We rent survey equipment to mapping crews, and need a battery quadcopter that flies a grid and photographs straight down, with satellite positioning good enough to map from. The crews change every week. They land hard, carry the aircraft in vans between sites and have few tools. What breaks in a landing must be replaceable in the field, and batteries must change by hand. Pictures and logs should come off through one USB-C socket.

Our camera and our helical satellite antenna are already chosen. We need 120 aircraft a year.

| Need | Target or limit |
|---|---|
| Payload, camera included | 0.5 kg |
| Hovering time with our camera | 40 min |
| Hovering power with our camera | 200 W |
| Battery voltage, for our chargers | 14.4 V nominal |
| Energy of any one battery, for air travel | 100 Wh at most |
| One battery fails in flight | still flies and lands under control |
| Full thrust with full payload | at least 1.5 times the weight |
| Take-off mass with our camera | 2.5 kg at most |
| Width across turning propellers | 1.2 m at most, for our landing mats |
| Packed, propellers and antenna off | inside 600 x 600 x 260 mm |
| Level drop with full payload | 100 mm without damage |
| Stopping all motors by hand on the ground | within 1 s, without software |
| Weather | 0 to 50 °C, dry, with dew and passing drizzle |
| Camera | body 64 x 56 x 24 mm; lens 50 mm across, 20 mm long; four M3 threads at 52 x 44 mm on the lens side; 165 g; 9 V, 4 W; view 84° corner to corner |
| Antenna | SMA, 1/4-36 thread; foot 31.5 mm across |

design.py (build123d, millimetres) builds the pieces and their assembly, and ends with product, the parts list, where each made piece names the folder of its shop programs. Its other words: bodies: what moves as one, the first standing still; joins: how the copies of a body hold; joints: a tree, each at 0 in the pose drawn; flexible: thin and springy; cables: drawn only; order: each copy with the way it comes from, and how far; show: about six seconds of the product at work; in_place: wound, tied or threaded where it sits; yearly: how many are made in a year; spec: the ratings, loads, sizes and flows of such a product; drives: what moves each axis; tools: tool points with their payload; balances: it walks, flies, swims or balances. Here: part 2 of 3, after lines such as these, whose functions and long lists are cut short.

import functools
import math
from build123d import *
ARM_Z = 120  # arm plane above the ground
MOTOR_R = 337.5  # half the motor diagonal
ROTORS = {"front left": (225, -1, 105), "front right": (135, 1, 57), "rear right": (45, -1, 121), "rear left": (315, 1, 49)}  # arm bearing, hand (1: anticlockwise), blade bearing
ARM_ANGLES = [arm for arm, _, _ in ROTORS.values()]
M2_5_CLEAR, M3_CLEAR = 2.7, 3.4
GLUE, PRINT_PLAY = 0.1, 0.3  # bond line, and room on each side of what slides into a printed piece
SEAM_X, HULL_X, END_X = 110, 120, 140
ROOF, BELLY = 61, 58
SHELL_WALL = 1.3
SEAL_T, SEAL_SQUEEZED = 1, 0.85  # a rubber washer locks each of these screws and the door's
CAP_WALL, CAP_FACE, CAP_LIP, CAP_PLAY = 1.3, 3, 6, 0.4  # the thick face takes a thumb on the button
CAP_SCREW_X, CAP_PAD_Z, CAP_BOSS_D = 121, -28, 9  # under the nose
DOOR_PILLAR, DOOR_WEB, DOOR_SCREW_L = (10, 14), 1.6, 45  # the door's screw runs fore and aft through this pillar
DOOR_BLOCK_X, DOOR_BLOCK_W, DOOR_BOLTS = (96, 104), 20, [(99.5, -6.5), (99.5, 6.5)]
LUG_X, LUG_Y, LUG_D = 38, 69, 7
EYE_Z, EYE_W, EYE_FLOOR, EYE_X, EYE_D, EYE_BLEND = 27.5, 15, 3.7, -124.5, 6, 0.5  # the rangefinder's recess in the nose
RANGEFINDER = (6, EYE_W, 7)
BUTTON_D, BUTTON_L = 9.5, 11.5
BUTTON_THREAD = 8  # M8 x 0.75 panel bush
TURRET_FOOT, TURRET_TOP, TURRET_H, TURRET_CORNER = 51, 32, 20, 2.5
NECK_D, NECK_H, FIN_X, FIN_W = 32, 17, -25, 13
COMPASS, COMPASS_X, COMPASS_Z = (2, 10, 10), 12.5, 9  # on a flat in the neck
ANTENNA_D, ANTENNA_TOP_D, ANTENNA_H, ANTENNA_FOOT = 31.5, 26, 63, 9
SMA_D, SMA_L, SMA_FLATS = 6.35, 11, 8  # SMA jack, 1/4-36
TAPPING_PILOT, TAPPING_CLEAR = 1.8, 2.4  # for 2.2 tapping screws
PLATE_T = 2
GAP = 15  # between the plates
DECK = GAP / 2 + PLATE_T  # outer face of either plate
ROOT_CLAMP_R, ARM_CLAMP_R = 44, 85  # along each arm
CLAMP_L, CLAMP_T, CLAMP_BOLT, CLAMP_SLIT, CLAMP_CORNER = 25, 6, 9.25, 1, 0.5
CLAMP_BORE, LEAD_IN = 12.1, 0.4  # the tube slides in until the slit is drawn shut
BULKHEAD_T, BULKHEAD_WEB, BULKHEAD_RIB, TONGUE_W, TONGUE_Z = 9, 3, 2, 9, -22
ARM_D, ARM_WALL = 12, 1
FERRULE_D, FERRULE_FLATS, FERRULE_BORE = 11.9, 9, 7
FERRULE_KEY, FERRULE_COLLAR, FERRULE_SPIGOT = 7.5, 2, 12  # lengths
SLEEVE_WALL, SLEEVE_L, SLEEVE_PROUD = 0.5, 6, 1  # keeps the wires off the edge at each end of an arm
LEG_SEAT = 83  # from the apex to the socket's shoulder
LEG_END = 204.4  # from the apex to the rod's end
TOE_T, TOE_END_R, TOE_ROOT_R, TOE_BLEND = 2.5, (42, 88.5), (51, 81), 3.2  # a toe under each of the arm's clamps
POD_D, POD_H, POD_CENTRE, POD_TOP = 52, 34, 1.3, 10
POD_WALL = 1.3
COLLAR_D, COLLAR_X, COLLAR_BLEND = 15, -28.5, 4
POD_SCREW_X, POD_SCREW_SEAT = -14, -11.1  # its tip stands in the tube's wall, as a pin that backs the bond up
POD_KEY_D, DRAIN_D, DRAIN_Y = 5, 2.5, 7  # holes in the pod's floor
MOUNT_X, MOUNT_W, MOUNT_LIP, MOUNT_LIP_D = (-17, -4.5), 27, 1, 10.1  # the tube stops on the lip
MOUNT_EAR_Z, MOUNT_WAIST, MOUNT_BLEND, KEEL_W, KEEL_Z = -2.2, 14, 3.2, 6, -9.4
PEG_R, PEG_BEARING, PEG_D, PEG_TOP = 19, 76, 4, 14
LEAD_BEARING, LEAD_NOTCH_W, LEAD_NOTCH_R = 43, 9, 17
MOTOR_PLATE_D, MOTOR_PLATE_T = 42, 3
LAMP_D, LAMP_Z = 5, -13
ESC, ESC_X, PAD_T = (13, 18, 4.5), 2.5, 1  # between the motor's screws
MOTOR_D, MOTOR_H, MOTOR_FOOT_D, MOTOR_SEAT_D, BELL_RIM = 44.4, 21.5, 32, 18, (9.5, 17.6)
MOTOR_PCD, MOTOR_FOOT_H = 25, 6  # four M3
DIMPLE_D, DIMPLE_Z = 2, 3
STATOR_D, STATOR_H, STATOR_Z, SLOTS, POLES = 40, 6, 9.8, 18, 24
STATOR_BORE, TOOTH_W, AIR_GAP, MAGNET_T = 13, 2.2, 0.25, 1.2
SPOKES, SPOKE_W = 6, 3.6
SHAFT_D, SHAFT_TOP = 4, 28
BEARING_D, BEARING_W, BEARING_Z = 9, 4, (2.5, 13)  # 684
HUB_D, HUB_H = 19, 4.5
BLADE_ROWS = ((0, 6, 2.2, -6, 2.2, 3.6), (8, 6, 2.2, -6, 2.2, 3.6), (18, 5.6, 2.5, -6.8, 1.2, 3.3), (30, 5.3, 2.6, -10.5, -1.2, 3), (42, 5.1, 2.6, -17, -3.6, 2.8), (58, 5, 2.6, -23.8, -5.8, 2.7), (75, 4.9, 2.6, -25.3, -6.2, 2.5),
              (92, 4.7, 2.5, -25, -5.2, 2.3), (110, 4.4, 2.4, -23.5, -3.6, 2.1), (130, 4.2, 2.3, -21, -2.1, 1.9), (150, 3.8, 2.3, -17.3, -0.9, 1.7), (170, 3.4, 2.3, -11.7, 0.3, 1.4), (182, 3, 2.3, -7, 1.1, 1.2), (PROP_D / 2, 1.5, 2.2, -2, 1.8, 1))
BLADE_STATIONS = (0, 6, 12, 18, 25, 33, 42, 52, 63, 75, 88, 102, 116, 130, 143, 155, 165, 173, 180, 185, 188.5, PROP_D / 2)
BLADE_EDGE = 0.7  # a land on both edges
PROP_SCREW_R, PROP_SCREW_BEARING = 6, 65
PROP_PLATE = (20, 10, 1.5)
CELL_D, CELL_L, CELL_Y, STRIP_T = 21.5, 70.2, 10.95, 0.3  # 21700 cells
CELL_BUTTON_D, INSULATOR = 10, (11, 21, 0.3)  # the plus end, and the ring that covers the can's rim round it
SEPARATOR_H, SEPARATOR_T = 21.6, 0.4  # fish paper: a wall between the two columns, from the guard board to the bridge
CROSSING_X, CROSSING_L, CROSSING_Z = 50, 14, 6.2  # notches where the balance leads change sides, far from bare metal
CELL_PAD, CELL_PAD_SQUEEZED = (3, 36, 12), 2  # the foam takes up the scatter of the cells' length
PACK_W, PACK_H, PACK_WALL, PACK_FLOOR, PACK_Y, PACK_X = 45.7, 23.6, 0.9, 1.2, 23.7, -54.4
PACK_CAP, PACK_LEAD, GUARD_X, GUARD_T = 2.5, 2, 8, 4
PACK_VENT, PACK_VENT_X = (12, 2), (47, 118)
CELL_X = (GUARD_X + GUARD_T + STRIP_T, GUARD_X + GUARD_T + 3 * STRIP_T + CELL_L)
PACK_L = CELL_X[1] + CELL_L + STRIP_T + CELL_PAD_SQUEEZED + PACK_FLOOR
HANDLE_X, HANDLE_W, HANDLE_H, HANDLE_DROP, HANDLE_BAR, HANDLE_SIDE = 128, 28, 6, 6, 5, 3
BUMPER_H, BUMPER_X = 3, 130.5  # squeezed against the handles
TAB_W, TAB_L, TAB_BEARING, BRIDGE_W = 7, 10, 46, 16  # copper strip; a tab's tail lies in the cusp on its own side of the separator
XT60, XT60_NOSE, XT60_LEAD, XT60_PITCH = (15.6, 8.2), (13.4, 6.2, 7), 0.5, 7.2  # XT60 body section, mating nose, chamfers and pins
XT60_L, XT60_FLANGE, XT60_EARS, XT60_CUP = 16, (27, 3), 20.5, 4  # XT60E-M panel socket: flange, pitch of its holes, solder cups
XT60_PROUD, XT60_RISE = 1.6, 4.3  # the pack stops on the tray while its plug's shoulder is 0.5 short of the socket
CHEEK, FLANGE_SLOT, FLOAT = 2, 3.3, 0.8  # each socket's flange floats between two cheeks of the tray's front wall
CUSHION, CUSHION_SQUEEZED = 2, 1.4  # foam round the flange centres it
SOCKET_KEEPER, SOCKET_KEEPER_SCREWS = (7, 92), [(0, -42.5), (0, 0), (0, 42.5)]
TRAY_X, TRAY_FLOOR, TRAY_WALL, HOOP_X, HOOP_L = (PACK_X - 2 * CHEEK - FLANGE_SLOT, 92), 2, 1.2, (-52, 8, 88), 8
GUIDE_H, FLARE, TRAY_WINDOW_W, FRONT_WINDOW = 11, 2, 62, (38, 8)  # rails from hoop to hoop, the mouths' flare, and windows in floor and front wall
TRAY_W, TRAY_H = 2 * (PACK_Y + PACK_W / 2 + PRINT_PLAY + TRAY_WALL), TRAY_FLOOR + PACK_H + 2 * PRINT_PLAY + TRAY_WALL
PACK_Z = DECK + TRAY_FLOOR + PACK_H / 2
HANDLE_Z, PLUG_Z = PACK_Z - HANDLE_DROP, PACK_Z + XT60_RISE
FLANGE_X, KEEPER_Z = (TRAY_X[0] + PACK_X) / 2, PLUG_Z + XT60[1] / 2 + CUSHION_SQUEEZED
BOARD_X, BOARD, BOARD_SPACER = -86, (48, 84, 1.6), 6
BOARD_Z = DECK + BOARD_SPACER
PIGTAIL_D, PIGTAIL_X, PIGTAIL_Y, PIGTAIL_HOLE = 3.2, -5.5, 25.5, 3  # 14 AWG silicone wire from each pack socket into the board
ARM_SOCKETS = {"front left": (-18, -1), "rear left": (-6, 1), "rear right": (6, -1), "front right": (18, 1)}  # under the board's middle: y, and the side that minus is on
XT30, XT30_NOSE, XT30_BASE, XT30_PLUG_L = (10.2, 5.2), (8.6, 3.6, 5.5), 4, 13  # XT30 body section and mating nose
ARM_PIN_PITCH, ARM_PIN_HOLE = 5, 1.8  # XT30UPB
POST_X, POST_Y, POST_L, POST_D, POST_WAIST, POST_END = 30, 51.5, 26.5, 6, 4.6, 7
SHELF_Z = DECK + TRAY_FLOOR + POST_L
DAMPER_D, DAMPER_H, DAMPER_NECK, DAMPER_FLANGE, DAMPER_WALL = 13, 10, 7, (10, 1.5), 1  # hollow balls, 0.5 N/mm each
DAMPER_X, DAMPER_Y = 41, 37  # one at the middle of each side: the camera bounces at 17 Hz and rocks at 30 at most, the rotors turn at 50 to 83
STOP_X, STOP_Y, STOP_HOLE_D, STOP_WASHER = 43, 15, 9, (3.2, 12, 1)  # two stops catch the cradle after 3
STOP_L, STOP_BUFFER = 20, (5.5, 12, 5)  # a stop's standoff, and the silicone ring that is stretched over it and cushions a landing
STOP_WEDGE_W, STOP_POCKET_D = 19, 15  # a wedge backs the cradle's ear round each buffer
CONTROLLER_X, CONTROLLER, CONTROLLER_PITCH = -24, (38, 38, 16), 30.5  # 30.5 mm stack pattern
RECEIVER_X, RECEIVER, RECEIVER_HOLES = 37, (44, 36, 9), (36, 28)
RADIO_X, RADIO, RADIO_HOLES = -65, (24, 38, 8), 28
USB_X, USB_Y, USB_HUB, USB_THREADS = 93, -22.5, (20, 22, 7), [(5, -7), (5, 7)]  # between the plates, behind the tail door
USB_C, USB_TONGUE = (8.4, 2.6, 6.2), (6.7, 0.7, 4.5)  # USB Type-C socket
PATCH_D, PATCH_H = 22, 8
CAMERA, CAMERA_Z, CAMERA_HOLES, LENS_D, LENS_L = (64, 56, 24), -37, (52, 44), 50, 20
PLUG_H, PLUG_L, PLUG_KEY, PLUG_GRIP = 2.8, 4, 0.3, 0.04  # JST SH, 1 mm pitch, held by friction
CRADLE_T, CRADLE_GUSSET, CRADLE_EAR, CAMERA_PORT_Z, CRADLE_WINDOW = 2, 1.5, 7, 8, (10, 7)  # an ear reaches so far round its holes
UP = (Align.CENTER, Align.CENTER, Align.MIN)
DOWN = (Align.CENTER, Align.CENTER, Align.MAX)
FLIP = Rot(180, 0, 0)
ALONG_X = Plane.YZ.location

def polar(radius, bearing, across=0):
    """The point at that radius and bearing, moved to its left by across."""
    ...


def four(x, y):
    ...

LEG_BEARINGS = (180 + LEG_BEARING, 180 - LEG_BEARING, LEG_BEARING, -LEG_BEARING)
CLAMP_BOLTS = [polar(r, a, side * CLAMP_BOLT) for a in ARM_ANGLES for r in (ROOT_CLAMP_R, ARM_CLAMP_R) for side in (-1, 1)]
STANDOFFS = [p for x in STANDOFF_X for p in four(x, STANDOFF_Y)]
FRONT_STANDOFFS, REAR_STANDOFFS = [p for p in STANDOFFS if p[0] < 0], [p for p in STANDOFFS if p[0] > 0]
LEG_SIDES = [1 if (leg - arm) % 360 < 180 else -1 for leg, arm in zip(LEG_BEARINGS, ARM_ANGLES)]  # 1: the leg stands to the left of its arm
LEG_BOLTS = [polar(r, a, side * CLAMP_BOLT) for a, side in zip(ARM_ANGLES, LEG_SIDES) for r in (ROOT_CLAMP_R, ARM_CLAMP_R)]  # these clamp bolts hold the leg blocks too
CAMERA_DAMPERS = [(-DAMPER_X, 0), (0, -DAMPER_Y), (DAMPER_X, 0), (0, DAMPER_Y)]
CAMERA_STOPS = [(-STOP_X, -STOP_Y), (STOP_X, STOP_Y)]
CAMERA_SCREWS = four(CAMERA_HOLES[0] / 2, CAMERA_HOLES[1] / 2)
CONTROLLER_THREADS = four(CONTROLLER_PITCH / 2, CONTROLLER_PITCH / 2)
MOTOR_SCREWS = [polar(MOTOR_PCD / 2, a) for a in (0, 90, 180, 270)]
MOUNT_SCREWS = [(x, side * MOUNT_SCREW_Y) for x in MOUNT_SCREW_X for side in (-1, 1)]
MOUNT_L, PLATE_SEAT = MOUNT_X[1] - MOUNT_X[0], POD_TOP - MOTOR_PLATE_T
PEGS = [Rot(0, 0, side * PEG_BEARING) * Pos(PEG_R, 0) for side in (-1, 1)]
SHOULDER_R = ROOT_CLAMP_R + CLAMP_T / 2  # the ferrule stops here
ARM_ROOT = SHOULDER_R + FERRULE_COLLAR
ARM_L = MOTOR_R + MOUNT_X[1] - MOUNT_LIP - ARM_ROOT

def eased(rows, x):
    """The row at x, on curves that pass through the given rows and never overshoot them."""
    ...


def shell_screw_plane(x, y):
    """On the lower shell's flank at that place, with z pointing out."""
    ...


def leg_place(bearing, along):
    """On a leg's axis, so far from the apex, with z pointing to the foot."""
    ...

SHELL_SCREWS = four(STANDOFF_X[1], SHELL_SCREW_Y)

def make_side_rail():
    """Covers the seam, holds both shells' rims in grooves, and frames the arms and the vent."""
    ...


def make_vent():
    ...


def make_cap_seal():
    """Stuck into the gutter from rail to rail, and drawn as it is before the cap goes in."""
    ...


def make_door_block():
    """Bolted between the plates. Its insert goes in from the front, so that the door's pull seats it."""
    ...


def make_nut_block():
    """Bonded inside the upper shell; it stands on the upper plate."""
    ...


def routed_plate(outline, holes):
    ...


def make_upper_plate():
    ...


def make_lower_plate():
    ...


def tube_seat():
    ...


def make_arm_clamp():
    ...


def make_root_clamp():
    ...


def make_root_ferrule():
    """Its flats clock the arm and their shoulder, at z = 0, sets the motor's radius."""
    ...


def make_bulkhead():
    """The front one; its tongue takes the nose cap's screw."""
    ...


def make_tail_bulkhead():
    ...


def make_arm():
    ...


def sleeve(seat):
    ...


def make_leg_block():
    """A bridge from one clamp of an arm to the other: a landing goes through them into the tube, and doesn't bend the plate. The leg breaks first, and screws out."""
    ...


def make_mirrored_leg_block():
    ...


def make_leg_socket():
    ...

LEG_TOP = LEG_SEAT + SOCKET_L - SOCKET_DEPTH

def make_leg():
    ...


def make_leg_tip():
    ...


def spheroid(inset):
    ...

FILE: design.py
def make_pod():
    """A fairing: it hangs on the tube and the motor mount's keel, and carries none of the rotor's load."""
    with BuildPart() as room:
        add(spheroid(POD_WALL))
        with BuildSketch(Plane.XY.offset(PLATE_SEAT - PRINT_PLAY)):  # ribs under the pegs
            with Locations(*(peg * Pos(4, 0) for peg in PEGS)):
                SlotCenterToCenter(8, PEG_D + 1)
        extrude(amount=-POD_H, mode=Mode.SUBTRACT)
        with BuildSketch(Plane.XY.offset(KEEL_Z)):  # pad under the keel
            with Locations((POD_SCREW_X - 4, 0)):
                SlotCenterToCenter(8, POD_KEY_D + 3)
        extrude(amount=-POD_H, mode=Mode.SUBTRACT)
        split(bisect_by=Plane.XY.offset(LAMP_Z - 1 - 2 * GLUE))  # the floor that holds the lamp
    with BuildPart() as pod:
        add(spheroid(0))
        with BuildSketch(Plane.YZ.offset(COLLAR_X)):
            Circle(COLLAR_D / 2)
        extrude(amount=10)
        fillet(pod.edges().filter_by(GeomType.BSPLINE), COLLAR_BLEND)
        split(bisect_by=Plane.XY.offset(POD_TOP), keep=Keep.BOTTOM)
        add(room.part, mode=Mode.SUBTRACT)
        with Locations((0, 0, PLATE_SEAT - PRINT_PLAY)):
            Cylinder(MOTOR_PLATE_D / 2 + PRINT_PLAY, POD_H, align=UP, mode=Mode.SUBTRACT)
            with Locations(*PEGS):
                Cylinder(PEG_D / 2, PEG_TOP - PLATE_SEAT + PRINT_PLAY, align=UP)
        chamfer(pod.edges().group_by(Axis.Z)[-1], 0.7)
        with Locations(Rot(0, 0, LEAD_BEARING) * Pos(POD_D / 2, 0, PLATE_SEAT + 1)):
            Box(POD_D / 2, LEAD_NOTCH_W, POD_H, align=UP, mode=Mode.SUBTRACT)
        with BuildSketch(Plane.YZ.offset(MOUNT_X[0])):
            Circle(ARM_D / 2 + 2 * GLUE)
        extrude(amount=-POD_D, mode=Mode.SUBTRACT)
        chamfer(pod.faces().sort_by(Axis.X)[0].inner_wires()[0].edges(), LEAD_IN)
        with Locations((POD_SCREW_X, 0, POD_SCREW_SEAT)):
            Cylinder(M2_5_CLEAR / 2 + 0.1, 6, mode=Mode.SUBTRACT)
            Cylinder(POD_KEY_D / 2, POD_H, align=DOWN, mode=Mode.SUBTRACT)
        with Locations(*MOUNT_SCREWS):
            Cylinder(POD_KEY_D / 2, POD_H, align=DOWN, mode=Mode.SUBTRACT)
        with Locations((0, -DRAIN_Y), (0, DRAIN_Y)):
            Cylinder(DRAIN_D / 2, POD_H, align=DOWN, mode=Mode.SUBTRACT)
        with Locations((0, 0, LAMP_Z)):
            Cylinder(LAMP_D / 2 + 2 * GLUE, POD_H, align=DOWN, mode=Mode.SUBTRACT)
    return pod.part


def mount_section():
    """Two ears under the motor plate, and a keel."""
    with BuildSketch() as section:
        half = [(KEEL_W / 2, KEEL_Z), (MOUNT_WAIST / 2, MOUNT_EAR_Z), (MOUNT_W / 2, MOUNT_EAR_Z), (MOUNT_W / 2, PLATE_SEAT)]
        Polygon(*half, *((-x, y) for x, y in reversed(half)), align=None)
        fillet([v for v in section.vertices() if abs(abs(v.X) - MOUNT_WAIST / 2) > 0.01], CLAMP_CORNER)
    return section.sketch


def motor_mount_blank():
    with BuildPart() as blank:
        with BuildSketch() as section:
            add(mount_section())
            fillet([v for v in section.vertices() if abs(abs(v.X) - MOUNT_WAIST / 2) < 0.01], MOUNT_BLEND)
            Circle(MOUNT_LIP_D / 2, mode=Mode.SUBTRACT)
        extrude(amount=MOUNT_L)
        extrude(Pos(0, 0, MOUNT_LIP) * tube_seat(), MOUNT_L, mode=Mode.SUBTRACT)
        chamfer(blank.faces().sort_by(Axis.Z)[-1].inner_wires()[0].edges(), LEAD_IN)
    return blank.part


def make_motor_mount():
    """Bonded to the tube, which comes down z, in line with the ferrule's flats. The plate's screws pass beside the tube, through solid ears, and take 0.4 N m."""
    with BuildPart() as mount:
        add(motor_mount_blank())
        with Locations(*((y, 0, MOUNT_X[1] - x) for x, y in MOUNT_SCREWS)):
            Cylinder(M2_5_CLEAR / 2, POD_H, rotation=(90, 0, 0), mode=Mode.SUBTRACT)
        with Locations((0, 0, MOUNT_X[1] - POD_SCREW_X)):
            Cylinder(2.5 / 2, POD_H, rotation=(90, 0, 0), align=UP, mode=Mode.SUBTRACT)  # M2.5, for the pod
    return mount.part


def motor_plate_outline():
    with BuildSketch() as outline:
        Circle(MOTOR_PLATE_D / 2)
        with Locations(*(peg * Pos(3, 0) for peg in PEGS)):
            SlotCenterToCenter(6, PEG_D + 2 * PRINT_PLAY, mode=Mode.SUBTRACT)
        with Locations(Rot(0, 0, LEAD_BEARING) * Pos(LEAD_NOTCH_R + 5, 0)):
            RectangleRounded(10, LEAD_NOTCH_W, 1.5, mode=Mode.SUBTRACT)
    return outline.sketch


def make_motor_plate():
    with BuildPart() as plate:
        extrude(motor_plate_outline(), MOTOR_PLATE_T)
        with Locations(Plane.XY.rotated((180, 0, 0))), Locations(*MOTOR_SCREWS):
            CounterSinkHole(M3_CLEAR / 2, 6.8 / 2, counter_sink_angle=90)
        with Locations(*MOUNT_SCREWS):
            Cylinder(2.5 / 2, MOTOR_PLATE_T, align=UP, mode=Mode.SUBTRACT)  # M2.5
    return plate.part


def make_motor_base():
    with BuildPart() as base:
        with BuildSketch(Plane.XZ):
            foot, bore = MOTOR_FOOT_D / 2, BEARING_D / 2
            low, high = BEARING_Z[0] + BEARING_W, BEARING_Z[1]
            Polygon((bore, 0), (foot, 0), (foot + 0.7, 5), (foot + 0.7, MOTOR_FOOT_H), (STATOR_BORE / 2 + 1.5, MOTOR_FOOT_H), (STATOR_BORE / 2 + 1.5, STATOR_Z), (STATOR_BORE / 2, STATOR_Z), (STATOR_BORE / 2, high + BEARING_W),
                    (bore, high + BEARING_W), (bore, high), (bore - 0.7, high), (bore - 0.7, low), (bore, low), align=None)
        revolve()
        with Locations(*MOTOR_SCREWS):
            Cylinder(3 / 2, MOTOR_FOOT_H, align=UP, mode=Mode.SUBTRACT)
        with PolarLocations(MOTOR_PCD / 2 - 0.5, 4, 45):
            Box(5, 7, MOTOR_FOOT_H, align=UP, mode=Mode.SUBTRACT)  # cooling air
        with Locations((MOTOR_FOOT_D / 2, 0, DIMPLE_Z)):
            Cylinder(DIMPLE_D / 2, DIMPLE_D, rotation=(0, 90, 0), mode=Mode.SUBTRACT)
    return base.part


def stator_lamination():
    with BuildSketch() as lamination:
        Circle(STATOR_D / 2)
        Circle(STATOR_D / 2 - 0.9, mode=Mode.SUBTRACT)
        with PolarLocations(STATOR_D / 2, SLOTS, 180 / SLOTS):
            Rectangle(4, 1.5, mode=Mode.SUBTRACT)
        with PolarLocations(STATOR_D * 0.36, SLOTS):
            Rectangle(STATOR_D / 4, TOOTH_W)
        Circle(STATOR_D / 4 + 0.5)
        Circle(STATOR_BORE / 2, mode=Mode.SUBTRACT)
    return lamination.sketch


def make_motor_stator():
    with BuildPart() as stator:
        extrude(Pos(0, 0, STATOR_Z) * stator_lamination(), STATOR_H, dir=(0, 0, 1))
    return stator.part


def make_motor_windings():
    with BuildPart() as coils:
        with BuildSketch(Plane.XZ):
            with Locations((STATOR_D * 0.375, STATOR_Z + STATOR_H / 2)):
                RectangleRounded(STATOR_D / 5, STATOR_H + 2.6, 1)
        revolve()
        with Locations((0, 0, STATOR_Z + STATOR_H / 2)):
            with PolarLocations(STATOR_D * 0.425, SLOTS, 180 / SLOTS):
                Box(STATOR_D / 4, 1.4, 2 * STATOR_H, mode=Mode.SUBTRACT)  # between the coils
            with PolarLocations(STATOR_D * 0.375, SLOTS):
                Box(STATOR_D / 4, TOOTH_W, STATOR_H, mode=Mode.SUBTRACT)
    return coils.part


def make_motor_magnets():
    with BuildPart() as magnets:
        with BuildSketch(Plane.XY.offset(STATOR_Z - 0.2)):
            Circle(STATOR_D / 2 + AIR_GAP + MAGNET_T)
            Circle(STATOR_D / 2 + AIR_GAP, mode=Mode.SUBTRACT)
            with PolarLocations(STATOR_D / 2, POLES):
                Rectangle(2 * MAGNET_T, 1, mode=Mode.SUBTRACT)
        extrude(amount=STATOR_H + 0.4)
    return magnets.part


def make_motor_bell():
    rim, bore, hub, inner = MOTOR_D / 2, STATOR_D / 2 + AIR_GAP + MAGNET_T, MOTOR_SEAT_D / 2, BEARING_Z[1] + BEARING_W
    with BuildPart() as bell:
        with BuildSketch(Plane.XZ):
            low, high = BELL_RIM
            Polygon((bore, low), (rim, low), (rim, high - 0.6), (rim - 1, high + 0.6), (hub, MOTOR_H - 1.8), (hub, MOTOR_H), (SHAFT_D / 2, MOTOR_H), (SHAFT_D / 2, inner), (2.7, inner), (2.7, inner + 0.5),
                    (hub + 1, inner + 0.5), (bore - 1.8, high - 0.1), (bore, high - 1.4), align=None)
        revolve()
        with BuildSketch(Plane.XY.offset(low)) as windows:
            Circle(rim - 2.8)
            Circle(hub + 1.5, mode=Mode.SUBTRACT)
            with PolarLocations(rim / 2, SPOKES, 180 / SPOKES):
                Rectangle(rim, SPOKE_W, mode=Mode.SUBTRACT)
            fillet(windows.vertices(), 0.8)
        extrude(amount=MOTOR_H, mode=Mode.SUBTRACT)
        with Locations((-PROP_SCREW_R, 0, MOTOR_H), (PROP_SCREW_R, 0, MOTOR_H)):
            Cylinder(3 / 2, MOTOR_H / 3, align=DOWN, mode=Mode.SUBTRACT)
    return bell.part


def make_motor_shaft():
    with BuildPart() as shaft:
        with Locations((0, 0, 1)):
            Cylinder(SHAFT_D / 2, SHAFT_TOP - 1, align=UP)
        chamfer(shaft.edges().filter_by(GeomType.CIRCLE), 0.4)
        add(Pos(0, 0, BEARING_Z[0] - 0.6) * ring(3.2, SHAFT_D + 1, 0.6), mode=Mode.SUBTRACT)  # circlip groove
    return shaft.part


def ring(bore, outside, height):
    with BuildPart() as part:
        Cylinder(outside / 2, height, align=UP)
        Cylinder(bore / 2, height, align=UP, mode=Mode.SUBTRACT)
    return part.part


def make_bearing_outer_ring():
    return ring(5.8, BEARING_D, BEARING_W)


def make_bearing_inner_ring():
    return ring(SHAFT_D, 5.6, BEARING_W)


def make_motor_circlip():
    with BuildPart() as clip:
        add(ring(3.2, 5.6, 0.6))
        Box(5.6, 2, 2, align=(Align.MIN, Align.CENTER, Align.CENTER), mode=Mode.SUBTRACT)
    return clip.part


def blade_line(radius, hand, side):
    """From the leading to the trailing edge along the blade's back (1), its camber line (0) or its face (-1)."""
    _, lead, lead_z, trail, trail_z, thick = eased(BLADE_ROWS, radius)
    wing = min(max((radius - HUB_D / 2) / HUB_D, 0), 1)  # the round root turns into an aerofoil
    points = []
    for t, root, foil in ((0, 0, 0), (0.08, 0.5, 0.6), (0.3, 0.92, 1), (0.5, 1, 0.88), (0.7, 0.92, 0.6), (0.92, 0.5, 0.17), (1, 0, 0)):
        camber = wing * 0.13 * (lead - trail) * t * (1 - t)
        half = (BLADE_EDGE + (thick - BLADE_EDGE) * (root + (foil - root) * wing)) / 2
        points.append(Vector(radius, hand * (lead + (trail - lead) * t), lead_z + (trail_z - lead_z) * t + camber + side * half))
    return Edge.make_spline(points, parameters=[0, 0.14, 0.35, 0.52, 0.69, 0.89, 1])


def propeller(hand):
    sections = []
    for radius in BLADE_STATIONS[1:]:
        back, face = blade_line(radius, hand, 1), blade_line(radius, hand, -1)
        sections.append(Wire([back, Edge.make_line(back @ 1, face @ 1), face, Edge.make_line(face @ 0, back @ 0)]))
    blade = Solid.make_loft(sections)
    with BuildPart() as prop:
        Cylinder(HUB_D / 2, HUB_H, align=UP, rotation=(0, 0, 90))
        with PolarLocations(0, 2):
            add(blade)
        Cylinder(SHAFT_D / 2 + 0.05, 3 * HUB_H, mode=Mode.SUBTRACT)
        with PolarLocations(PROP_SCREW_R, 2, -hand * PROP_SCREW_BEARING):
            Cylinder(3.2 / 2, 3 * HUB_H, mode=Mode.SUBTRACT)
    return prop.part


def make_propeller_ccw():
    return propeller(1)


def make_propeller_cw():
    return propeller(-1)


def make_propeller_plate():
    with BuildPart() as plate:
        with BuildSketch():
            SlotOverall(*PROP_PLATE[:2])
            Circle(SHAFT_D / 2 + 0.15, mode=Mode.SUBTRACT)
            with PolarLocations(PROP_SCREW_R, 2):
                Circle(3.2 / 2, mode=Mode.SUBTRACT)
        extrude(amount=PROP_PLATE[2])
    return plate.part


# ---------------------------------------------------------------- packs. A pack's origin is the middle of its front face.
def pack_section(x, inset=0):
    with BuildSketch(Plane.YZ.offset(x)) as section:
        SlotOverall(PACK_W - 2 * inset, PACK_H - 2 * inset)
    return section.sketch


def make_pack_case():
    with BuildPart() as case:
        extrude(pack_section(PACK_CAP), PACK_L - PACK_CAP)
        chamfer(case.faces().sort_by(Axis.X)[-1].edges(), 0.4)
        with BuildSketch(Plane.XY.offset(-HANDLE_DROP)) as handle:
            with Locations((PACK_L - 1, 0)):
                Rectangle(HANDLE_X - PACK_X - PACK_L + 1, HANDLE_W, align=(Align.MIN, Align.CENTER))
            fillet(handle.vertices().group_by(Axis.X)[-1], HANDLE_BAR)
            with Locations((PACK_L + 1, 0)):
                RectangleRounded(HANDLE_X - PACK_X - PACK_L - 1 - HANDLE_BAR, HANDLE_W - 2 * HANDLE_SIDE, 3, align=(Align.MIN, Align.CENTER), mode=Mode.SUBTRACT)
        extrude(amount=HANDLE_H / 2, both=True)
        extrude(pack_section(0, PACK_WALL), PACK_L - PACK_FLOOR, mode=Mode.SUBTRACT)
        with BuildSketch():  # vents over the cusp between the cells
            with Locations(*((x, 0) for x in PACK_VENT_X)):
                SlotOverall(*PACK_VENT)
        extrude(amount=PACK_H, mode=Mode.SUBTRACT)
    return case.part


def make_pack_cap():
    with BuildPart() as cap:
        extrude(pack_section(0), PACK_CAP)
        chamfer(cap.faces().sort_by(Axis.X)[0].edges(), PACK_LEAD)
        extrude(pack_section(PACK_CAP, PACK_WALL + GLUE), GUARD_X - PACK_CAP)  # its rim keeps the guard board against the cells
        extrude(pack_section(PACK_CAP, PACK_WALL + GLUE + 1.5), GUARD_X, mode=Mode.SUBTRACT)
        extrude(Pos(0, 0, XT60_RISE) * xt_section(0, XT60[0] + 4 * GLUE, XT60[1] + 4 * GLUE), PACK_CAP, mode=Mode.SUBTRACT)  # the plug is bonded in
    return cap.part


def make_cell():
    """Plus is up."""
    with BuildPart() as cell:
        Cylinder(CELL_D / 2, CELL_L - INSULATOR[2], align=UP)
        chamfer(cell.edges().filter_by(GeomType.CIRCLE), 0.5)
        Cylinder(CELL_BUTTON_D / 2, CELL_L, align=UP)
    return cell.part


def make_cell_insulator():
    return ring(*INSULATOR)


def make_cell_separator():
    """Drawn flat, with x as in the pack."""
    front, back = GUARD_X + GUARD_T, CELL_X[1] + CELL_L
    with BuildPart() as sheet:
        with BuildSketch():
            with Locations(((front + back) / 2, 0)):
                Rectangle(back - front, SEPARATOR_H)
            with Locations((CROSSING_X, -CROSSING_Z - SEPARATOR_H / 2), (CROSSING_X, CROSSING_Z + SEPARATOR_H / 2)):
                RectangleRounded(CROSSING_L, SEPARATOR_H, 1, mode=Mode.SUBTRACT)
        extrude(amount=SEPARATOR_T)
    return sheet.part


def make_cell_pad():
    with BuildPart() as pad:
        Box(*CELL_PAD, align=(Align.MAX, Align.CENTER, Align.CENTER))
    return pad.part


def make_cell_tab():
    with BuildPart() as tab:
        with BuildSketch():
            with Locations((TAB_L / 2, 0)):
                SlotCenterToCenter(TAB_L, TAB_W)
        extrude(amount=STRIP_T)
    return tab.part


def make_cell_bridge():
    with BuildPart() as bridge:
        with BuildSketch():
            SlotCenterToCenter(2 * CELL_Y, BRIDGE_W)
        extrude(amount=STRIP_T)
    return bridge.part


def make_pack_guard():
    with BuildPart() as guard:
        extrude(pack_section(GUARD_X, PACK_WALL + 0.3), GUARD_T)
    return guard.part


def xt_section(x, width, height):
    """XT60 and XT30 are keyed by two cut corners on the side of minus, which is +y."""
    with BuildSketch(Plane.YZ.offset(x)) as section:
        Rectangle(width, height)
        chamfer(section.vertices().group_by(Axis.X)[-1], height / 4)
    return section.sketch


def make_pack_plug():
    with BuildPart() as plug:
        extrude(xt_section(-XT60_PROUD, *XT60), GUARD_X + XT60_PROUD)
        extrude(xt_section(-XT60_PROUD, *XT60_NOSE[:2]), -XT60_NOSE[2])
        chamfer(plug.faces().sort_by(Axis.X)[0].edges(), XT60_LEAD)
    return plug.part


def flange_section(grow=0):
    with BuildSketch(Plane.YZ) as section:
        RectangleRounded(XT60_FLANGE[0] + 2 * grow, XT60[1] + 2 * grow, 2 + grow)
    return section.sketch


def make_pack_socket():
    """Its origin is the middle of its flange."""
    mouth = XT60_FLANGE[1] / 2
    with BuildPart() as socket:
        extrude(flange_section(), mouth, both=True)
        extrude(xt_section(mouth, *XT60), -XT60_L)
        extrude(xt_section(mouth, XT60_NOSE[0] + 0.2, XT60_NOSE[1] + 0.2), -XT60_NOSE[2] - 0.3, mode=Mode.SUBTRACT)
        chamfer(socket.faces().sort_by(Axis.X)[-1].inner_wires()[0].edges(), XT60_LEAD)
        with Locations(Plane.YZ.offset(mouth - XT60_L).location), GridLocations(XT60_PITCH, 1, 2, 1):
            Cylinder(XT60_CUP / 2, XT60_CUP, align=DOWN)
        with Locations(ALONG_X), GridLocations(XT60_EARS, 1, 2, 1):
            Cylinder(M2_5_CLEAR / 2, XT60_FLANGE[1], mode=Mode.SUBTRACT)
    return socket.part


def make_socket_cushion():
    with BuildPart() as cushion:
        extrude(flange_section(CUSHION), XT60_FLANGE[1] / 2, both=True)
        extrude(flange_section(), XT60_FLANGE[1], both=True, mode=Mode.SUBTRACT)
    return cushion.part


def make_socket_keeper():
    """Shuts both sockets into their slots, and doesn't clamp them."""
    with BuildSketch() as outline:
        RectangleRounded(*SOCKET_KEEPER, 1)
    return routed_plate(outline.sketch, {TAPPING_CLEAR: SOCKET_KEEPER_SCREWS})


def make_arm_socket():
    with BuildPart() as socket:
        extrude(xt_section(0, *XT30), XT30_BASE)
        extrude(xt_section(XT30_BASE, *XT30_NOSE[:2]), XT30_NOSE[2])
    return socket.part


def make_arm_plug():
    """It passes through the side rail and both clamps, so an arm comes out whole."""
    with BuildPart() as plug:
        extrude(xt_section(XT30_BASE, *XT30), XT30_PLUG_L)
        extrude(xt_section(XT30_BASE, XT30_NOSE[0] - PLUG_GRIP, XT30_NOSE[1] - PLUG_GRIP), XT30_NOSE[2] + 0.3, mode=Mode.SUBTRACT)
    return plug.part


def tray_section(x, flare=0):
    with BuildSketch(Plane.YZ.offset(x)) as section:
        Rectangle(TRAY_W + 2 * flare, TRAY_H + flare, align=(Align.CENTER, Align.MIN))
        fillet(section.vertices().group_by(Axis.Y)[-1], PACK_H / 2 + TRAY_WALL)
    return section.sketch


def bay_section(x, side, flare=0):
    with BuildSketch(Plane.YZ.offset(x)) as section:
        with Locations((side * (PACK_Y + flare / 2), TRAY_FLOOR)):
            RectangleRounded(PACK_W + 2 * PRINT_PLAY + flare, PACK_H + 2 * PRINT_PLAY + flare, PACK_H / 2, align=(Align.CENTER, Align.MIN))
    return section.sketch


def make_battery_tray():
    """Three hoops with rails between them guide each pack from the flared mouth to the front wall, which stops it and carries its socket."""
    (front, mouth), middle, seat = TRAY_X, TRAY_FLOOR + PACK_H / 2 + PRINT_PLAY, KEEPER_Z - DECK
    with BuildPart() as wall:
        with Locations((FLANGE_X, 0)):
            Box(PACK_X - front, TRAY_W, seat, align=UP)
        with BuildSketch(Plane.YZ.offset(FLANGE_X)):  # slots for the flanges
            with Locations((-PACK_Y, seat), (PACK_Y, seat)):
                RectangleRounded(XT60_FLANGE[0] + 2 * CUSHION_SQUEEZED, 2 * (XT60[1] + 2 * CUSHION_SQUEEZED), 2 + CUSHION_SQUEEZED)
        extrude(amount=FLANGE_SLOT / 2, both=True, mode=Mode.SUBTRACT)
        with BuildSketch(Plane.YZ.offset(front)):
            with Locations((-PACK_Y, PLUG_Z - DECK - XT60[1] / 2 - FLOAT), (PACK_Y, PLUG_Z - DECK - XT60[1] / 2 - FLOAT)):
                Rectangle(XT60[0] + 2 * FLOAT, TRAY_H, align=(Align.CENTER, Align.MIN))
            with Locations((-PACK_Y, TRAY_FLOOR), (PACK_Y, TRAY_FLOOR)):
                RectangleRounded(*FRONT_WINDOW, 3, align=(Align.CENTER, Align.MIN))
        extrude(amount=PACK_X - front, mode=Mode.SUBTRACT)
        with Locations((FLANGE_X, 0, seat)), Locations(*SOCKET_KEEPER_SCREWS):
            Cylinder(TAPPING_PILOT / 2, 7, align=DOWN, mode=Mode.SUBTRACT)
    with BuildPart() as tray:
        extrude(tray_section(PACK_X), HOOP_X[-1] - PACK_X)
        loft([tray_section(HOOP_X[-1]), tray_section(mouth, FLARE)])
        for side in (-1, 1):
            extrude(bay_section(PACK_X, side), HOOP_X[-1] - PACK_X, mode=Mode.SUBTRACT)
            loft([bay_section(HOOP_X[-1], side), bay_section(mouth, side, FLARE)], mode=Mode.SUBTRACT)
        add(wall.part)
        with BuildSketch(Plane.XZ):
            Polygon((HOOP_X[-1], TRAY_FLOOR), (mouth, TRAY_FLOOR / 2), (mouth, TRAY_FLOOR), align=None)  # ramp
        extrude(amount=PACK_Y + CELL_Y + FLARE, both=True, mode=Mode.SUBTRACT)
        for a, b in zip(HOOP_X, HOOP_X[1:]):
            with Locations(((a + b) / 2, 0, TRAY_FLOOR)):
                Box(b - a - HOOP_L, TRAY_W, middle - GUIDE_H / 2 - TRAY_FLOOR, align=UP, mode=Mode.SUBTRACT)
                with Locations((0, -PACK_Y), (0, PACK_Y)):
                    Box(b - a - HOOP_L, PACK_W - 1, PACK_H, align=UP, mode=Mode.SUBTRACT)  # blunts the rails' edges
            with Locations(((a + b) / 2, 0, middle + GUIDE_H / 2)):
                Box(b - a - HOOP_L, TRAY_W, TRAY_H, align=UP, mode=Mode.SUBTRACT)
        with BuildSketch():
            with Locations(*four(POST_X, POST_Y - 3)):
                SlotCenterToCenter(6, POST_D + 3, rotation=90)
        extrude(amount=TRAY_FLOOR)
        with BuildSketch():
            for a, b in zip(HOOP_X, HOOP_X[1:]):
                with Locations(((a + b) / 2, 0)):
                    RectangleRounded(b - a - HOOP_L - 2, TRAY_WINDOW_W, 4)
            with Locations(*four(POST_X, POST_Y)):
                Circle(M3_CLEAR / 2)
            with Locations(*(p for p in CLAMP_BOLTS if abs(p[1]) < TRAY_W / 2), *REAR_STANDOFFS[:2]):
                Circle(3.4)  # room for screw heads and their keys
        extrude(amount=TRAY_FLOOR, mode=Mode.SUBTRACT)
    return tray.part


# ---------------------------------------------------------------- boards and payload
BOARD_HOLES = [(x - BOARD_X, y) for x, y in FRONT_STANDOFFS]


def make_power_board():
    with BuildPart() as board:
        with BuildSketch():
            RectangleRounded(*BOARD[:2], 2)
            with Locations(*BOARD_HOLES):
                Circle(3.2 / 2, mode=Mode.SUBTRACT)
            with Locations((PIGTAIL_X, -PIGTAIL_Y), (PIGTAIL_X, PIGTAIL_Y)), GridLocations(1, XT60_PITCH, 1, 2):
                Circle(PIGTAIL_HOLE / 2, mode=Mode.SUBTRACT)
            with Locations(*((0, y) for y, _ in ARM_SOCKETS.values())), GridLocations(1, ARM_PIN_PITCH, 1, 2):
                Circle(ARM_PIN_HOLE / 2, mode=Mode.SUBTRACT)
        extrude(amount=BOARD[2])
    return board.part


def make_shelf_post():
    with BuildPart() as post:
        with BuildSketch(Plane.XZ):
            r, waist, step = POST_D / 2, POST_WAIST / 2, (POST_D - POST_WAIST) * 1.5
            half = [(0, POST_END + 1.5 + 0.75), (1.25, POST_END + 1.5), (1.25, POST_END), (1.5, POST_END), (1.5, 0), (r - 0.3, 0), (r, 0.3), (r, POST_END), (waist, POST_END + step)]  # M3 in each end
            Polygon(*half, *((x, POST_L - z) for x, z in reversed(half)), align=None)
        revolve()
    return post.part

def make_camera_cradle():
    """Its origin is the camera's front face; the ears hang on four dampers, and two wedges lead a landing from the stops down to the floor."""
    ear = -DECK - DAMPER_H - CAMERA_Z
    length, width = CAMERA[0] + 1, CAMERA[1] + 1
    with BuildPart() as wedge:
        with BuildSketch(Plane.XZ.offset(-STOP_Y)):
            inner, tip = length / 2, STOP_X + STOP_WEDGE_W / 2
            Polygon((inner, -CRADLE_T), (inner + CRADLE_T, -CRADLE_T), (tip, ear - CRADLE_T), (tip, ear), (inner, ear), align=None)
        extrude(amount=STOP_WEDGE_W / 2, both=True)
    with BuildPart() as cradle:
        with BuildSketch(Plane.XY.offset(-CRADLE_T)):
            RectangleRounded(length + 2 * CRADLE_T, width + 2 * CRADLE_T, 8)
            Circle(LENS_D / 2 + 0.5, mode=Mode.SUBTRACT)
            with Locations(*CAMERA_SCREWS):
                Circle(M3_CLEAR / 2, mode=Mode.SUBTRACT)
        extrude(amount=CRADLE_T)
        for plane, inner, tip, beside in ((Plane.XZ, length / 2, STOP_X + CRADLE_EAR, STOP_Y + CRADLE_EAR), (Plane.YZ, width / 2, DAMPER_Y + CRADLE_EAR, CRADLE_EAR)):
            with BuildSketch(plane):
                outer, under = inner + CRADLE_T, ear - CRADLE_T
                Polygon((inner, 0), (outer, 0), (outer, under - CRADLE_GUSSET), (outer + CRADLE_GUSSET, under), (tip, under), (tip, ear), (inner, ear), align=None)
                mirror(about=Plane.YZ)
            extrude(amount=beside, both=True)
        with PolarLocations(0, 2):
            add(wedge.part)
        with Locations((0, 0, ear - CRADLE_T)), Locations(*CAMERA_STOPS):
            Cylinder(STOP_POCKET_D / 2, ear, align=DOWN, mode=Mode.SUBTRACT)
        for d, places in ((DAMPER_NECK, CAMERA_DAMPERS), (STOP_HOLE_D, CAMERA_STOPS)):
            with Locations(*places):
                Cylinder(d / 2, ear, align=UP, mode=Mode.SUBTRACT)
        with Locations((0, 0, CAMERA_PORT_Z)):
            Box(2 * STOP_X, *CRADLE_WINDOW, mode=Mode.SUBTRACT)  # for the camera's plugs
    return cradle.part


def signal_plug(ways, less=0):
    """Its back is at z = 0; a rib off the middle keys it."""
    with BuildPart() as plug:
        Box(ways + 1 - less, PLUG_H - less, PLUG_L, align=DOWN)
        with Locations((1, PLUG_H / 2)):
            Box(1, 2 * PLUG_KEY, PLUG_L, align=DOWN)
    return plug.part


def make_data_plug():
    return signal_plug(6)


def make_bus_plug():
    return signal_plug(4)


def make_signal_plug():
    return signal_plug(3)


def make_lamp_plug():
    return signal_plug(2)


def port(ways, size, bearing, along, z):
    """A socket in the side of a cased unit that faces that bearing."""
    x, y = polar(1, bearing)
    return ways, Pos(x * size[0] / 2 + abs(y) * along, y * size[1] / 2 + abs(x) * along, z) * Rot(0, 0, bearing) * ALONG_X


PORTS = {
    "Flight controller": {
        "controller A": port(6, CONTROLLER, 180, -7, 10.2), "controller B": port(6, CONTROLLER, 180, 7, 10.2), "rangefinder": port(3, CONTROLLER, 180, -3, 13.6),
        "front left": port(3, CONTROLLER, 270, 3.5, 13), "rear left": port(3, CONTROLLER, 270, 8.5, 13), "front right": port(3, CONTROLLER, 90, 3.5, 13), "rear right": port(3, CONTROLLER, 90, 8.5, 13),
        "radio": port(6, CONTROLLER, 270, -8, 5), "usb": port(4, CONTROLLER, 270, 8, 5), "trigger": port(3, CONTROLLER, 90, -2, 10.2),
        "receiver": port(6, CONTROLLER, 0, -6, 13), "patch": port(6, CONTROLLER, 0, 6, 13), "compass": port(4, CONTROLLER, 0, 13, 13)},
    "Survey receiver": {"receiver": port(6, RECEIVER, 180, -6, 5), "sync": port(3, RECEIVER, 90, -7, 5), "usb": port(4, RECEIVER, 270, -7, 5)},
    "Radio": {"radio": port(6, RADIO, 270, 6, 5)},
    "Camera": {"camera": port(3, CAMERA, 180, 0, CAMERA_PORT_Z), "usb": port(4, CAMERA, 0, 0, CAMERA_PORT_Z), "trigger": port(3, CAMERA, 90, -12, 15), "sync": port(3, CAMERA, 90, 12, 15)},
    "USB hub": {"Camera": port(4, USB_HUB, 180, -5.8, 3.5), "Flight controller": port(4, USB_HUB, 180, 0, 3.5), "Survey receiver": port(4, USB_HUB, 180, 5.8, 3.5)},
    "Rangefinder": {"rangefinder": (3, Pos(RANGEFINDER[0], -4) * ALONG_X)},
    "Speed controller": {"lamp": port(2, ESC, 90, -ESC_X, ESC[2] / 2)},
}


def module(size, name=None, holes=(), depth=4):
    """A cased unit that stands on z = 0, with its sockets and with M3 holes from below."""
    sockets = [place * signal_plug(ways, PLUG_GRIP) for ways, place in PORTS.get(name, {}).values()]
    with BuildPart() as case:
        with BuildSketch():
            RectangleRounded(*size[:2], 2)
        extrude(amount=size[2])
        chamfer(case.faces().sort_by(Axis.Z)[-1].edges(), 0.5)
        if holes:
            with Locations(*holes):
                Cylinder(3 / 2, depth, align=UP, mode=Mode.SUBTRACT)
        for socket in sockets:
            add(socket, mode=Mode.SUBTRACT)
    return case.part


def make_camera():
    return module(CAMERA, "Camera", CAMERA_SCREWS, 5)


def make_lens():
    with BuildPart() as lens:
        Cylinder(LENS_D / 2, LENS_L, align=DOWN)
        chamfer(lens.edges().group_by(Axis.Z)[0], 1)
        with Locations((0, 0, -LENS_L)):
            Cone(LENS_D * 0.4, LENS_D * 0.2, 3, align=UP, mode=Mode.SUBTRACT)
    return lens.part


def make_flight_controller():
    return module(CONTROLLER, "Flight controller", CONTROLLER_THREADS)


def make_usb_hub():
    """Camera, survey receiver and flight controller give up their files at its socket."""
    with BuildPart() as hub:
        add(module(USB_HUB, "USB hub", USB_THREADS))
        with BuildSketch(Plane.YZ.offset(USB_HUB[0] / 2 - USB_C[2])):
            with Locations((0, USB_HUB[2] / 2)):
                SlotOverall(*USB_C[:2])
        extrude(amount=USB_C[2], mode=Mode.SUBTRACT)
        with Locations(Pos(USB_HUB[0] / 2 - USB_C[2], 0, USB_HUB[2] / 2) * ALONG_X):
            Box(*USB_TONGUE, align=UP)
    return hub.part


def make_compass():
    with BuildPart() as compass:
        Box(*COMPASS, align=(Align.MAX, Align.CENTER, Align.CENTER))
    return compass.part


RECEIVER_THREADS, RADIO_THREADS = four(RECEIVER_HOLES[0] / 2, RECEIVER_HOLES[1] / 2), [(0, -RADIO_HOLES / 2), (0, RADIO_HOLES / 2)]


def make_survey_receiver():
    return module(RECEIVER, "Survey receiver", RECEIVER_THREADS)


def make_radio():
    return module(RADIO, "Radio", RADIO_THREADS)


def make_speed_controller():
    return module(ESC, "Speed controller")


def make_thermal_pad():
    with BuildPart() as pad:
        Box(ESC[0] - 2, ESC[1] - 2, PAD_T, align=UP)
    return pad.part


def make_patch_receiver():
    with BuildPart() as patch:
        Cylinder(PATCH_D / 2, PATCH_H, align=DOWN)
        chamfer(patch.edges().group_by(Axis.Z)[0], 0.8)
    return patch.part


def make_rangefinder():
    ways, place = PORTS["Rangefinder"]["rangefinder"]
    socket = place * signal_plug(ways, PLUG_GRIP)
    with BuildPart() as sensor:
        Box(*RANGEFINDER, align=(Align.MIN, Align.CENTER, Align.CENTER))
        with BuildSketch(Plane.YZ):
            Circle(EYE_D / 2)
        extrude(amount=-CAP_WALL - 1.5)
        add(socket, mode=Mode.SUBTRACT)
    return sensor.part


def make_telemetry_aerial():
    with BuildPart() as aerial:
        Box(1.6, FIN_W - 4, NECK_H - 4, align=(Align.MIN, Align.CENTER, Align.MIN))
    return aerial.part


def make_antenna():
    with BuildPart() as antenna:
        with BuildSketch(Plane.XZ) as profile:
            Polygon((5.5, 0), (ANTENNA_D / 2, 0), (ANTENNA_D / 2 - 0.2, ANTENNA_FOOT), (ANTENNA_D / 2 - 0.6, ANTENNA_FOOT + 0.4), (ANTENNA_TOP_D / 2, ANTENNA_H), (2.5, ANTENNA_H), (2, ANTENNA_H - 0.5), (0, ANTENNA_H - 0.5),
                    (0, SMA_L - 1), (SMA_D / 2, SMA_L - 1), (SMA_D / 2, 3), (5.5, 3), align=None)
            fillet(profile.vertices().group_by(Axis.Y)[-1].sort_by(Axis.X)[-1], 1.2)
        revolve()
    return antenna.part


def make_antenna_jack():
    with BuildPart() as jack:
        Cylinder(SMA_D / 2, SMA_L, align=UP)
        with BuildSketch():
            RegularPolygon(SMA_FLATS / 2, 6, major_radius=False)
        extrude(amount=-2)
        Cylinder(2, 8, align=DOWN)
    return jack.part


def make_arming_button():
    with BuildPart() as button:
        with BuildSketch():
            RegularPolygon(BUTTON_D / 2 + 0.4, 8)
        extrude(amount=BUTTON_L - 2.5)
        Cylinder(BUTTON_D / 2 - 0.6, BUTTON_L, align=UP)
        fillet(button.edges().group_by(Axis.Z)[-1], 0.8)
        Cylinder(BUTTON_THREAD / 2, 8, align=DOWN)
        Cylinder(BUTTON_THREAD / 2 - 1, 14, align=DOWN)
    return button.part


def make_lamp():
    with BuildPart() as lamp:
        Cylinder(LAMP_D / 2, 8.6, align=UP)
        fillet(lamp.edges().group_by(Axis.Z)[-1], LAMP_D / 2 - 0.1)
        Cylinder(5.8 / 2, 1, align=UP)
        Box(3, 0.5, 4, align=DOWN)
    return lamp.part


def make_damper():
    """A hollow ball between two necks, which are pulled through the lower plate and the cradle's ear."""
    neck, flange, top = DAMPER_NECK / 2, DAMPER_FLANGE[0] / 2, DAMPER_H / 2 + PLATE_T + DAMPER_FLANGE[1]
    with BuildPart() as damper:
        with BuildSketch(Plane.XZ):
            with BuildLine():
                bore, ball, seat = neck - DAMPER_WALL, DAMPER_D / 2, DAMPER_H / 2
                Polyline((flange, seat), (neck, seat), (neck, seat + PLATE_T), (flange, seat + PLATE_T), (flange - 1, top), (bore, top), (bore, seat - DAMPER_WALL), (flange - DAMPER_WALL / 2, seat - DAMPER_WALL))
                mirror(about=Plane.XZ)
                ThreePointArc((flange, seat), (ball, 0), (flange, -seat))
                ThreePointArc((flange - DAMPER_WALL / 2, seat - DAMPER_WALL), (ball - DAMPER_WALL, 0), (flange - DAMPER_WALL / 2, DAMPER_WALL - seat))
            make_face()
        revolve()
    return damper.part


def make_bumper():
    with BuildPart() as bumper:
        Cone(4.2, 5, BUMPER_H, align=DOWN)
    return bumper.part


# ---------------------------------------------------------------- standard fasteners
def screw(kind, d, length):
    """ISO 7380 button, ISO 4762 cap, ISO 10642 countersunk, or pan-head tapping screw."""
    head, high, key = {("button", 2.5): (4.7, 1.4, 1.5), ("button", 3): (5.7, 1.65, 2), ("cap", 2.5): (4.5, 2.5, 2), ("sunk", 3): (6.72, 0, 2), ("tapping", 2.2): (4.2, 1.8, 1.5)}[kind, d]
    with BuildPart() as part:
        with BuildSketch(Plane.XZ):
            with BuildLine():
                shank = [(0, high), (0, -length), (d * 0.38, -length), (d / 2, -length + d * 0.12)]
                if kind == "sunk":
                    Polyline(*shank, (d / 2, (d - head) / 2), (head / 2, 0), close=True)
                elif kind == "cap":
                    Polyline(*shank, (d / 2, 0), (head / 2, 0), (head / 2, high * 0.9), (head / 2 - high * 0.1, high), close=True)
                else:
                    Polyline((key * 0.65, high), *shank, (d / 2, 0), (head / 2, 0), (head / 2, high * 0.15))
                    RadiusArc((key * 0.65, high), (head / 2, high * 0.15), head * 0.6)
            make_face()
        revolve()
        with BuildSketch(Plane.XY.offset(high)):
            RegularPolygon(key / 2, 6, major_radius=False)
        extrude(amount=-key * 0.55, mode=Mode.SUBTRACT)
    return part.part


def nut(d, flats, height, collar=0):
    with BuildPart() as part:
        with BuildSketch():
            RegularPolygon(flats / 2, 6, major_radius=False)
        extrude(amount=height)
        if collar:
            Cylinder(flats / 2 - 0.3, height + collar, align=UP)
        Cylinder(d / 2, height + collar, align=UP, mode=Mode.SUBTRACT)
    return part.part


def insert(d, length):
    with BuildPart() as part:
        Cylinder(d / 2 + 0.5, length, align=DOWN)
        Cylinder(d / 2, length, align=DOWN, mode=Mode.SUBTRACT)
    return part.part


def make_thumb_screw():
    with BuildPart() as part:
        with Locations((0, 0, 7.5)):
            Cylinder(6, 2.5, align=DOWN)
            with PolarLocations(6, 34):
                Box(0.6, 0.6, 5, rotation=(0, 0, 45), mode=Mode.SUBTRACT)  # straight knurl
        Cylinder(3, 6, align=UP)
        Cylinder(3 / 2, DOOR_SCREW_L, align=DOWN)
    return part.part


# ---------------------------------------------------------------- where the pieces stand
BODY = Pos(0, 0, ARM_Z)
ARMS = [BODY * Rot(0, 0, bearing) for bearing in ARM_ANGLES]
CLAMP_AXES = [arm * ALONG_X * Rot(0, 0, 90 + 90 * side) for arm, side in zip(ARMS, LEG_SIDES)]  # the slit looks away from the leg
LEG_BLOCKS = [BODY * Rot(0, 0, bearing) * Pos(0, 0, -DECK) * Rot(90, 0, 0) for bearing in LEG_BEARINGS]
PODS = [arm * Pos(MOTOR_R, 0, 0) for arm in ARMS]
MOTORS = [pod * Pos(0, 0, POD_TOP) for pod in PODS]
BLADES = [motor * Pos(0, 0, MOTOR_H) * Rot(0, 0, blade - arm) for motor, (arm, _, blade) in zip(MOTORS, ROTORS.values())]
HUBS = [blades * Rot(0, 0, -hand * PROP_SCREW_BEARING) for blades, (_, hand, _) in zip(BLADES, ROTORS.values())]
BELLS = [hub * Pos(0, 0, -MOTOR_H) for hub in HUBS]
NOSE = BODY * Rot(0, 0, 180)
SIDES = [BODY, BODY * Rot(0, 0, 180)]
PACKS = [BODY * Pos(PACK_X, y, PACK_Z) for y in (-PACK_Y, PACK_Y)]
PACK_SOCKETS = [BODY * Pos(FLANGE_X, y, PLUG_Z) for y in (-PACK_Y, PACK_Y)]
SHELF_TOP = SHELF_Z + PLATE_T
ESC_Z = PLATE_SEAT - PAD_T - ESC[2]
ESCS = [pod * Pos(ESC_X, 0, ESC_Z) for pod in PODS]
NECK_Z = ROOF + TURRET_H
UNITS = {"Flight controller": BODY * Pos(CONTROLLER_X, 0, SHELF_TOP), "Survey receiver": BODY * Pos(RECEIVER_X, 0, SHELF_TOP), "Radio": BODY * Pos(RADIO_X, 0, SHELF_TOP), "Camera": BODY * Pos(0, 0, CAMERA_Z),
         "USB hub": BODY * Pos(USB_X, USB_Y, GAP / 2) * FLIP, "Rangefinder": BODY * Pos(EYE_X + CAP_WALL + GLUE, 0, EYE_Z)}
PLUGS = {kind: [(name, UNITS[name] * place) for name in UNITS for ways, place in PORTS[name].values() if ways == size] for kind, size in (("Data plug", 6), ("Bus plug", 4), ("Signal plug", 3))}
LAMP_PLUGS = [esc * PORTS["Speed controller"]["lamp"][1] for esc in ESCS]
ARM_PLUGS = [BODY * Pos(BOARD_X, y, BOARD_Z) * Rot(0, 0, 90 - 90 * minus) * Rot(0, 90, 0) for y, minus in (ARM_SOCKETS[name] for name in ROTORS)]
DOOR_SEAT = BODY * Pos(END_X, 0, 0) * ALONG_X
NUT_BLOCKS = [BODY * Pos(x, y, DECK) * Rot(0, 0, 0 if y > 0 else 180) for x, y in four(LUG_X, LUG_Y)]
SHELL_SCREW_PLACES = [BODY * shell_screw_plane(*p).location for p in SHELL_SCREWS]
CELL_PLACES = [*(Pos(x + CELL_L, -CELL_Y) * Rot(0, 0, 180) * ALONG_X for x in CELL_X), *(Pos(x, CELL_Y) * ALONG_X for x in CELL_X)]  # the left column has plus forward, the right one aft
TAB_PLACES = [Pos(x, y, 0) * ALONG_X * Rot(0, 0, bearing) for y, bearing in ((-CELL_Y, TAB_BEARING), (CELL_Y, 180 + TAB_BEARING)) for x in (CELL_X[0] - STRIP_T, CELL_X[0] + CELL_L, CELL_X[1] - STRIP_T)]


def at(places, z, turn=Location()):
    return [BODY * Pos(x, y, z) * turn for x, y in places]


if __name__ == "__main__":
    button_3x5, button_3x6, button_3x10, long_bolt = screw("button", 3, 5), screw("button", 3, 6), screw("button", 3, 10), screw("button", 2.5, 25)
    pod_screw, mount_screw, motor_screw, board_screw = screw("button", 2.5, 6), screw("cap", 2.5, 12), screw("sunk", 3, 8), screw("button", 3, 16)
    tapping_screw, lock_nut = screw("tapping", 2.2, 6.5), nut(2.5, 5, 2, 0.75)
    roof_insert, insert_3, standoff, spacer, seal = insert(2.5, 4), insert(3, 5), ring(3, 6, GAP), ring(3.2, 6, BOARD_SPACER), ring(3.2, 6, SEAL_T)
    rail, vent, nut_block, arm_clamp, root_clamp, post, damper = make_side_rail(), make_vent(), make_nut_block(), make_arm_clamp(), make_root_clamp(), make_shelf_post(), make_damper()
    leg_block, mirrored_block, leg_socket, leg, leg_tip = make_leg_block(), make_mirrored_leg_block(), make_leg_socket(), make_leg(), make_leg_tip()
    tube, ferrule, mount, arm_plug, arm_socket = make_arm(), make_root_ferrule(), make_motor_mount(), make_arm_plug(), make_arm_socket()
    arm_sleeve, root_sleeve = sleeve(ARM_D - 2 * ARM_WALL), sleeve(FERRULE_BORE)
    bowl, motor_plate, lamp, pad, esc = make_pod(), make_motor_plate(), make_lamp(), make_thermal_pad(), make_speed_controller()
    base, stator, windings, bell, magnets = make_motor_base(), make_motor_stator(), make_motor_windings(), make_motor_bell(), make_motor_magnets()
    shaft, circlip, outer_ring, inner_ring = make_motor_shaft(), make_motor_circlip(), make_bearing_outer_ring(), make_bearing_inner_ring()
    prop_cw, prop_ccw, prop_plate = make_propeller_cw(), make_propeller_ccw(), make_propeller_plate()
    case, case_cap, cell, tab, bridge = make_pack_case(), make_pack_cap(), make_cell(), make_cell_tab(), make_cell_bridge()
    guard, plug, socket, cushion, bumper, cap_seal = make_pack_guard(), make_pack_plug(), make_pack_socket(), make_socket_cushion(), make_bumper(), make_cap_seal()
    insulator, separator, cell_pad, stop_washer = make_cell_insulator(), make_cell_separator(), make_cell_pad(), ring(*STOP_WASHER)
    stop_standoff, stop_buffer = ring(3, 6, STOP_L), ring(*STOP_BUFFER)
    data_plug, bus_plug, small_plug, lamp_plug = make_data_plug(), make_bus_plug(), make_signal_plug(), make_lamp_plug()
    assembly = Compound(children=[
        BODY * Pos(0, 0, -DECK) * make_lower_plate(),  # Lower plate-1
        BODY * Pos(0, 0, GAP / 2) * make_upper_plate(),  # Upper plate-1
        *[place * Pos(0, 0, ROOT_CLAMP_R) * root_clamp for place in CLAMP_AXES],  # Root clamp
        *[place * Pos(0, 0, ARM_CLAMP_R) * arm_clamp for place in CLAMP_AXES],  # Arm clamp
        *[place * long_bolt for place in at(CLAMP_BOLTS, DECK)],  # Clamp bolt
        *[BODY * Pos(*bolt, -DECK - TOE_T * (bolt in LEG_BOLTS)) * FLIP * lock_nut for bolt in CLAMP_BOLTS],  # Clamp nut
        *[place * standoff for place in at(STANDOFFS, -GAP / 2)],  # Standoff
        *[place * button_3x6 for place in at(STANDOFFS[:4], -DECK, FLIP) + at(REAR_STANDOFFS, DECK)],  # Frame screw
        NOSE * make_bulkhead(),  # Bulkhead-1
        BODY * make_tail_bulkhead(),  # Tail bulkhead-1
        *[place * button_3x10 for place in at(STANDOFFS[4:], -DECK - BULKHEAD_WEB, FLIP)],  # Bulkhead screw
        *[place * Pos(0, 0, -SHELL_WALL) * insert_3 for place in SHELL_SCREW_PLACES],  # Belly insert
        NOSE * Pos(CAP_SCREW_X, 0, TONGUE_Z) * FLIP * insert_3,  # Tongue insert-1
        BODY * make_door_block(),  # Door block-1
        BODY * Pos(DOOR_BLOCK_X[0], 0, 0) * Rot(0, -90, 0) * insert_3,  # Door insert-1
        *[place * long_bolt for place in at(DOOR_BOLTS, DECK)],  # Door block bolt
        *[place * lock_nut for place in at(DOOR_BOLTS, -DECK, FLIP)],  # Door block nut
        *[place * leg_block for place in LEG_BLOCKS[0::2]],  # Leg block
        *[place * mirrored_block for place in LEG_BLOCKS[1::2]],  # Mirrored leg block
        *[BODY * leg_place(bearing, LEG_SEAT) * leg_socket for bearing in LEG_BEARINGS],  # Leg socket
        *[BODY * leg_place(bearing, LEG_TOP) * leg for bearing in LEG_BEARINGS],  # Leg
        *[BODY * leg_place(bearing, LEG_END) * leg_tip for bearing in LEG_BEARINGS],  # Leg tip
        *[arm * Pos(ARM_ROOT, 0, 0) * tube for arm in ARMS],  # Arm
        *[arm * Pos(ARM_ROOT + ARM_L + SLEEVE_PROUD - SLEEVE_L, 0, 0) * ALONG_X * arm_sleeve for arm in ARMS],  # Arm sleeve
        *[arm * Pos(SHOULDER_R, 0, 0) * ALONG_X * ferrule for arm in ARMS],  # Root ferrule
        *[arm * Pos(SHOULDER_R - FERRULE_KEY - SLEEVE_PROUD, 0, 0) * ALONG_X * root_sleeve for arm in ARMS],  # Root sleeve
        *[pod * Pos(MOUNT_X[1], 0, 0) * Rot(0, 0, 180) * ALONG_X * mount for pod in PODS],  # Motor mount
        *[pod * Pos(x, y, MOUNT_EAR_Z) * FLIP * mount_screw for pod in PODS for x, y in MOUNT_SCREWS],  # Mount screw
        *[pod * bowl for pod in PODS],  # Pod
        *[pod * Pos(POD_SCREW_X, 0, POD_SCREW_SEAT) * FLIP * pod_screw for pod in PODS],  # Pod screw
        *[pod * Pos(0, 0, LAMP_Z) * FLIP * lamp for pod in PODS],  # Lamp
        *[place * lamp_plug for place in LAMP_PLUGS],  # Lamp plug
        *[place * esc for place in ESCS],  # Speed controller
        *[place * Pos(0, 0, ESC[2]) * pad for place in ESCS],  # Thermal pad
        *[motor * Pos(0, 0, -MOTOR_PLATE_T) * motor_plate for motor in MOTORS],  # Motor plate
        *[motor * Pos(x, y, -MOTOR_PLATE_T + 0.04) * FLIP * motor_screw for motor in MOTORS for x, y in MOTOR_SCREWS],  # Motor screw
        *[motor * base for motor in MOTORS],  # Motor base
        *[motor * stator for motor in MOTORS],  # Motor stator
        *[motor * windings for motor in MOTORS],  # Motor windings
        *[motor * Pos(0, 0, z) * outer_ring for motor in MOTORS for z in BEARING_Z],  # Bearing outer ring
        *[rotor * Pos(0, 0, z) * inner_ring for rotor in BELLS for z in BEARING_Z],  # Bearing inner ring
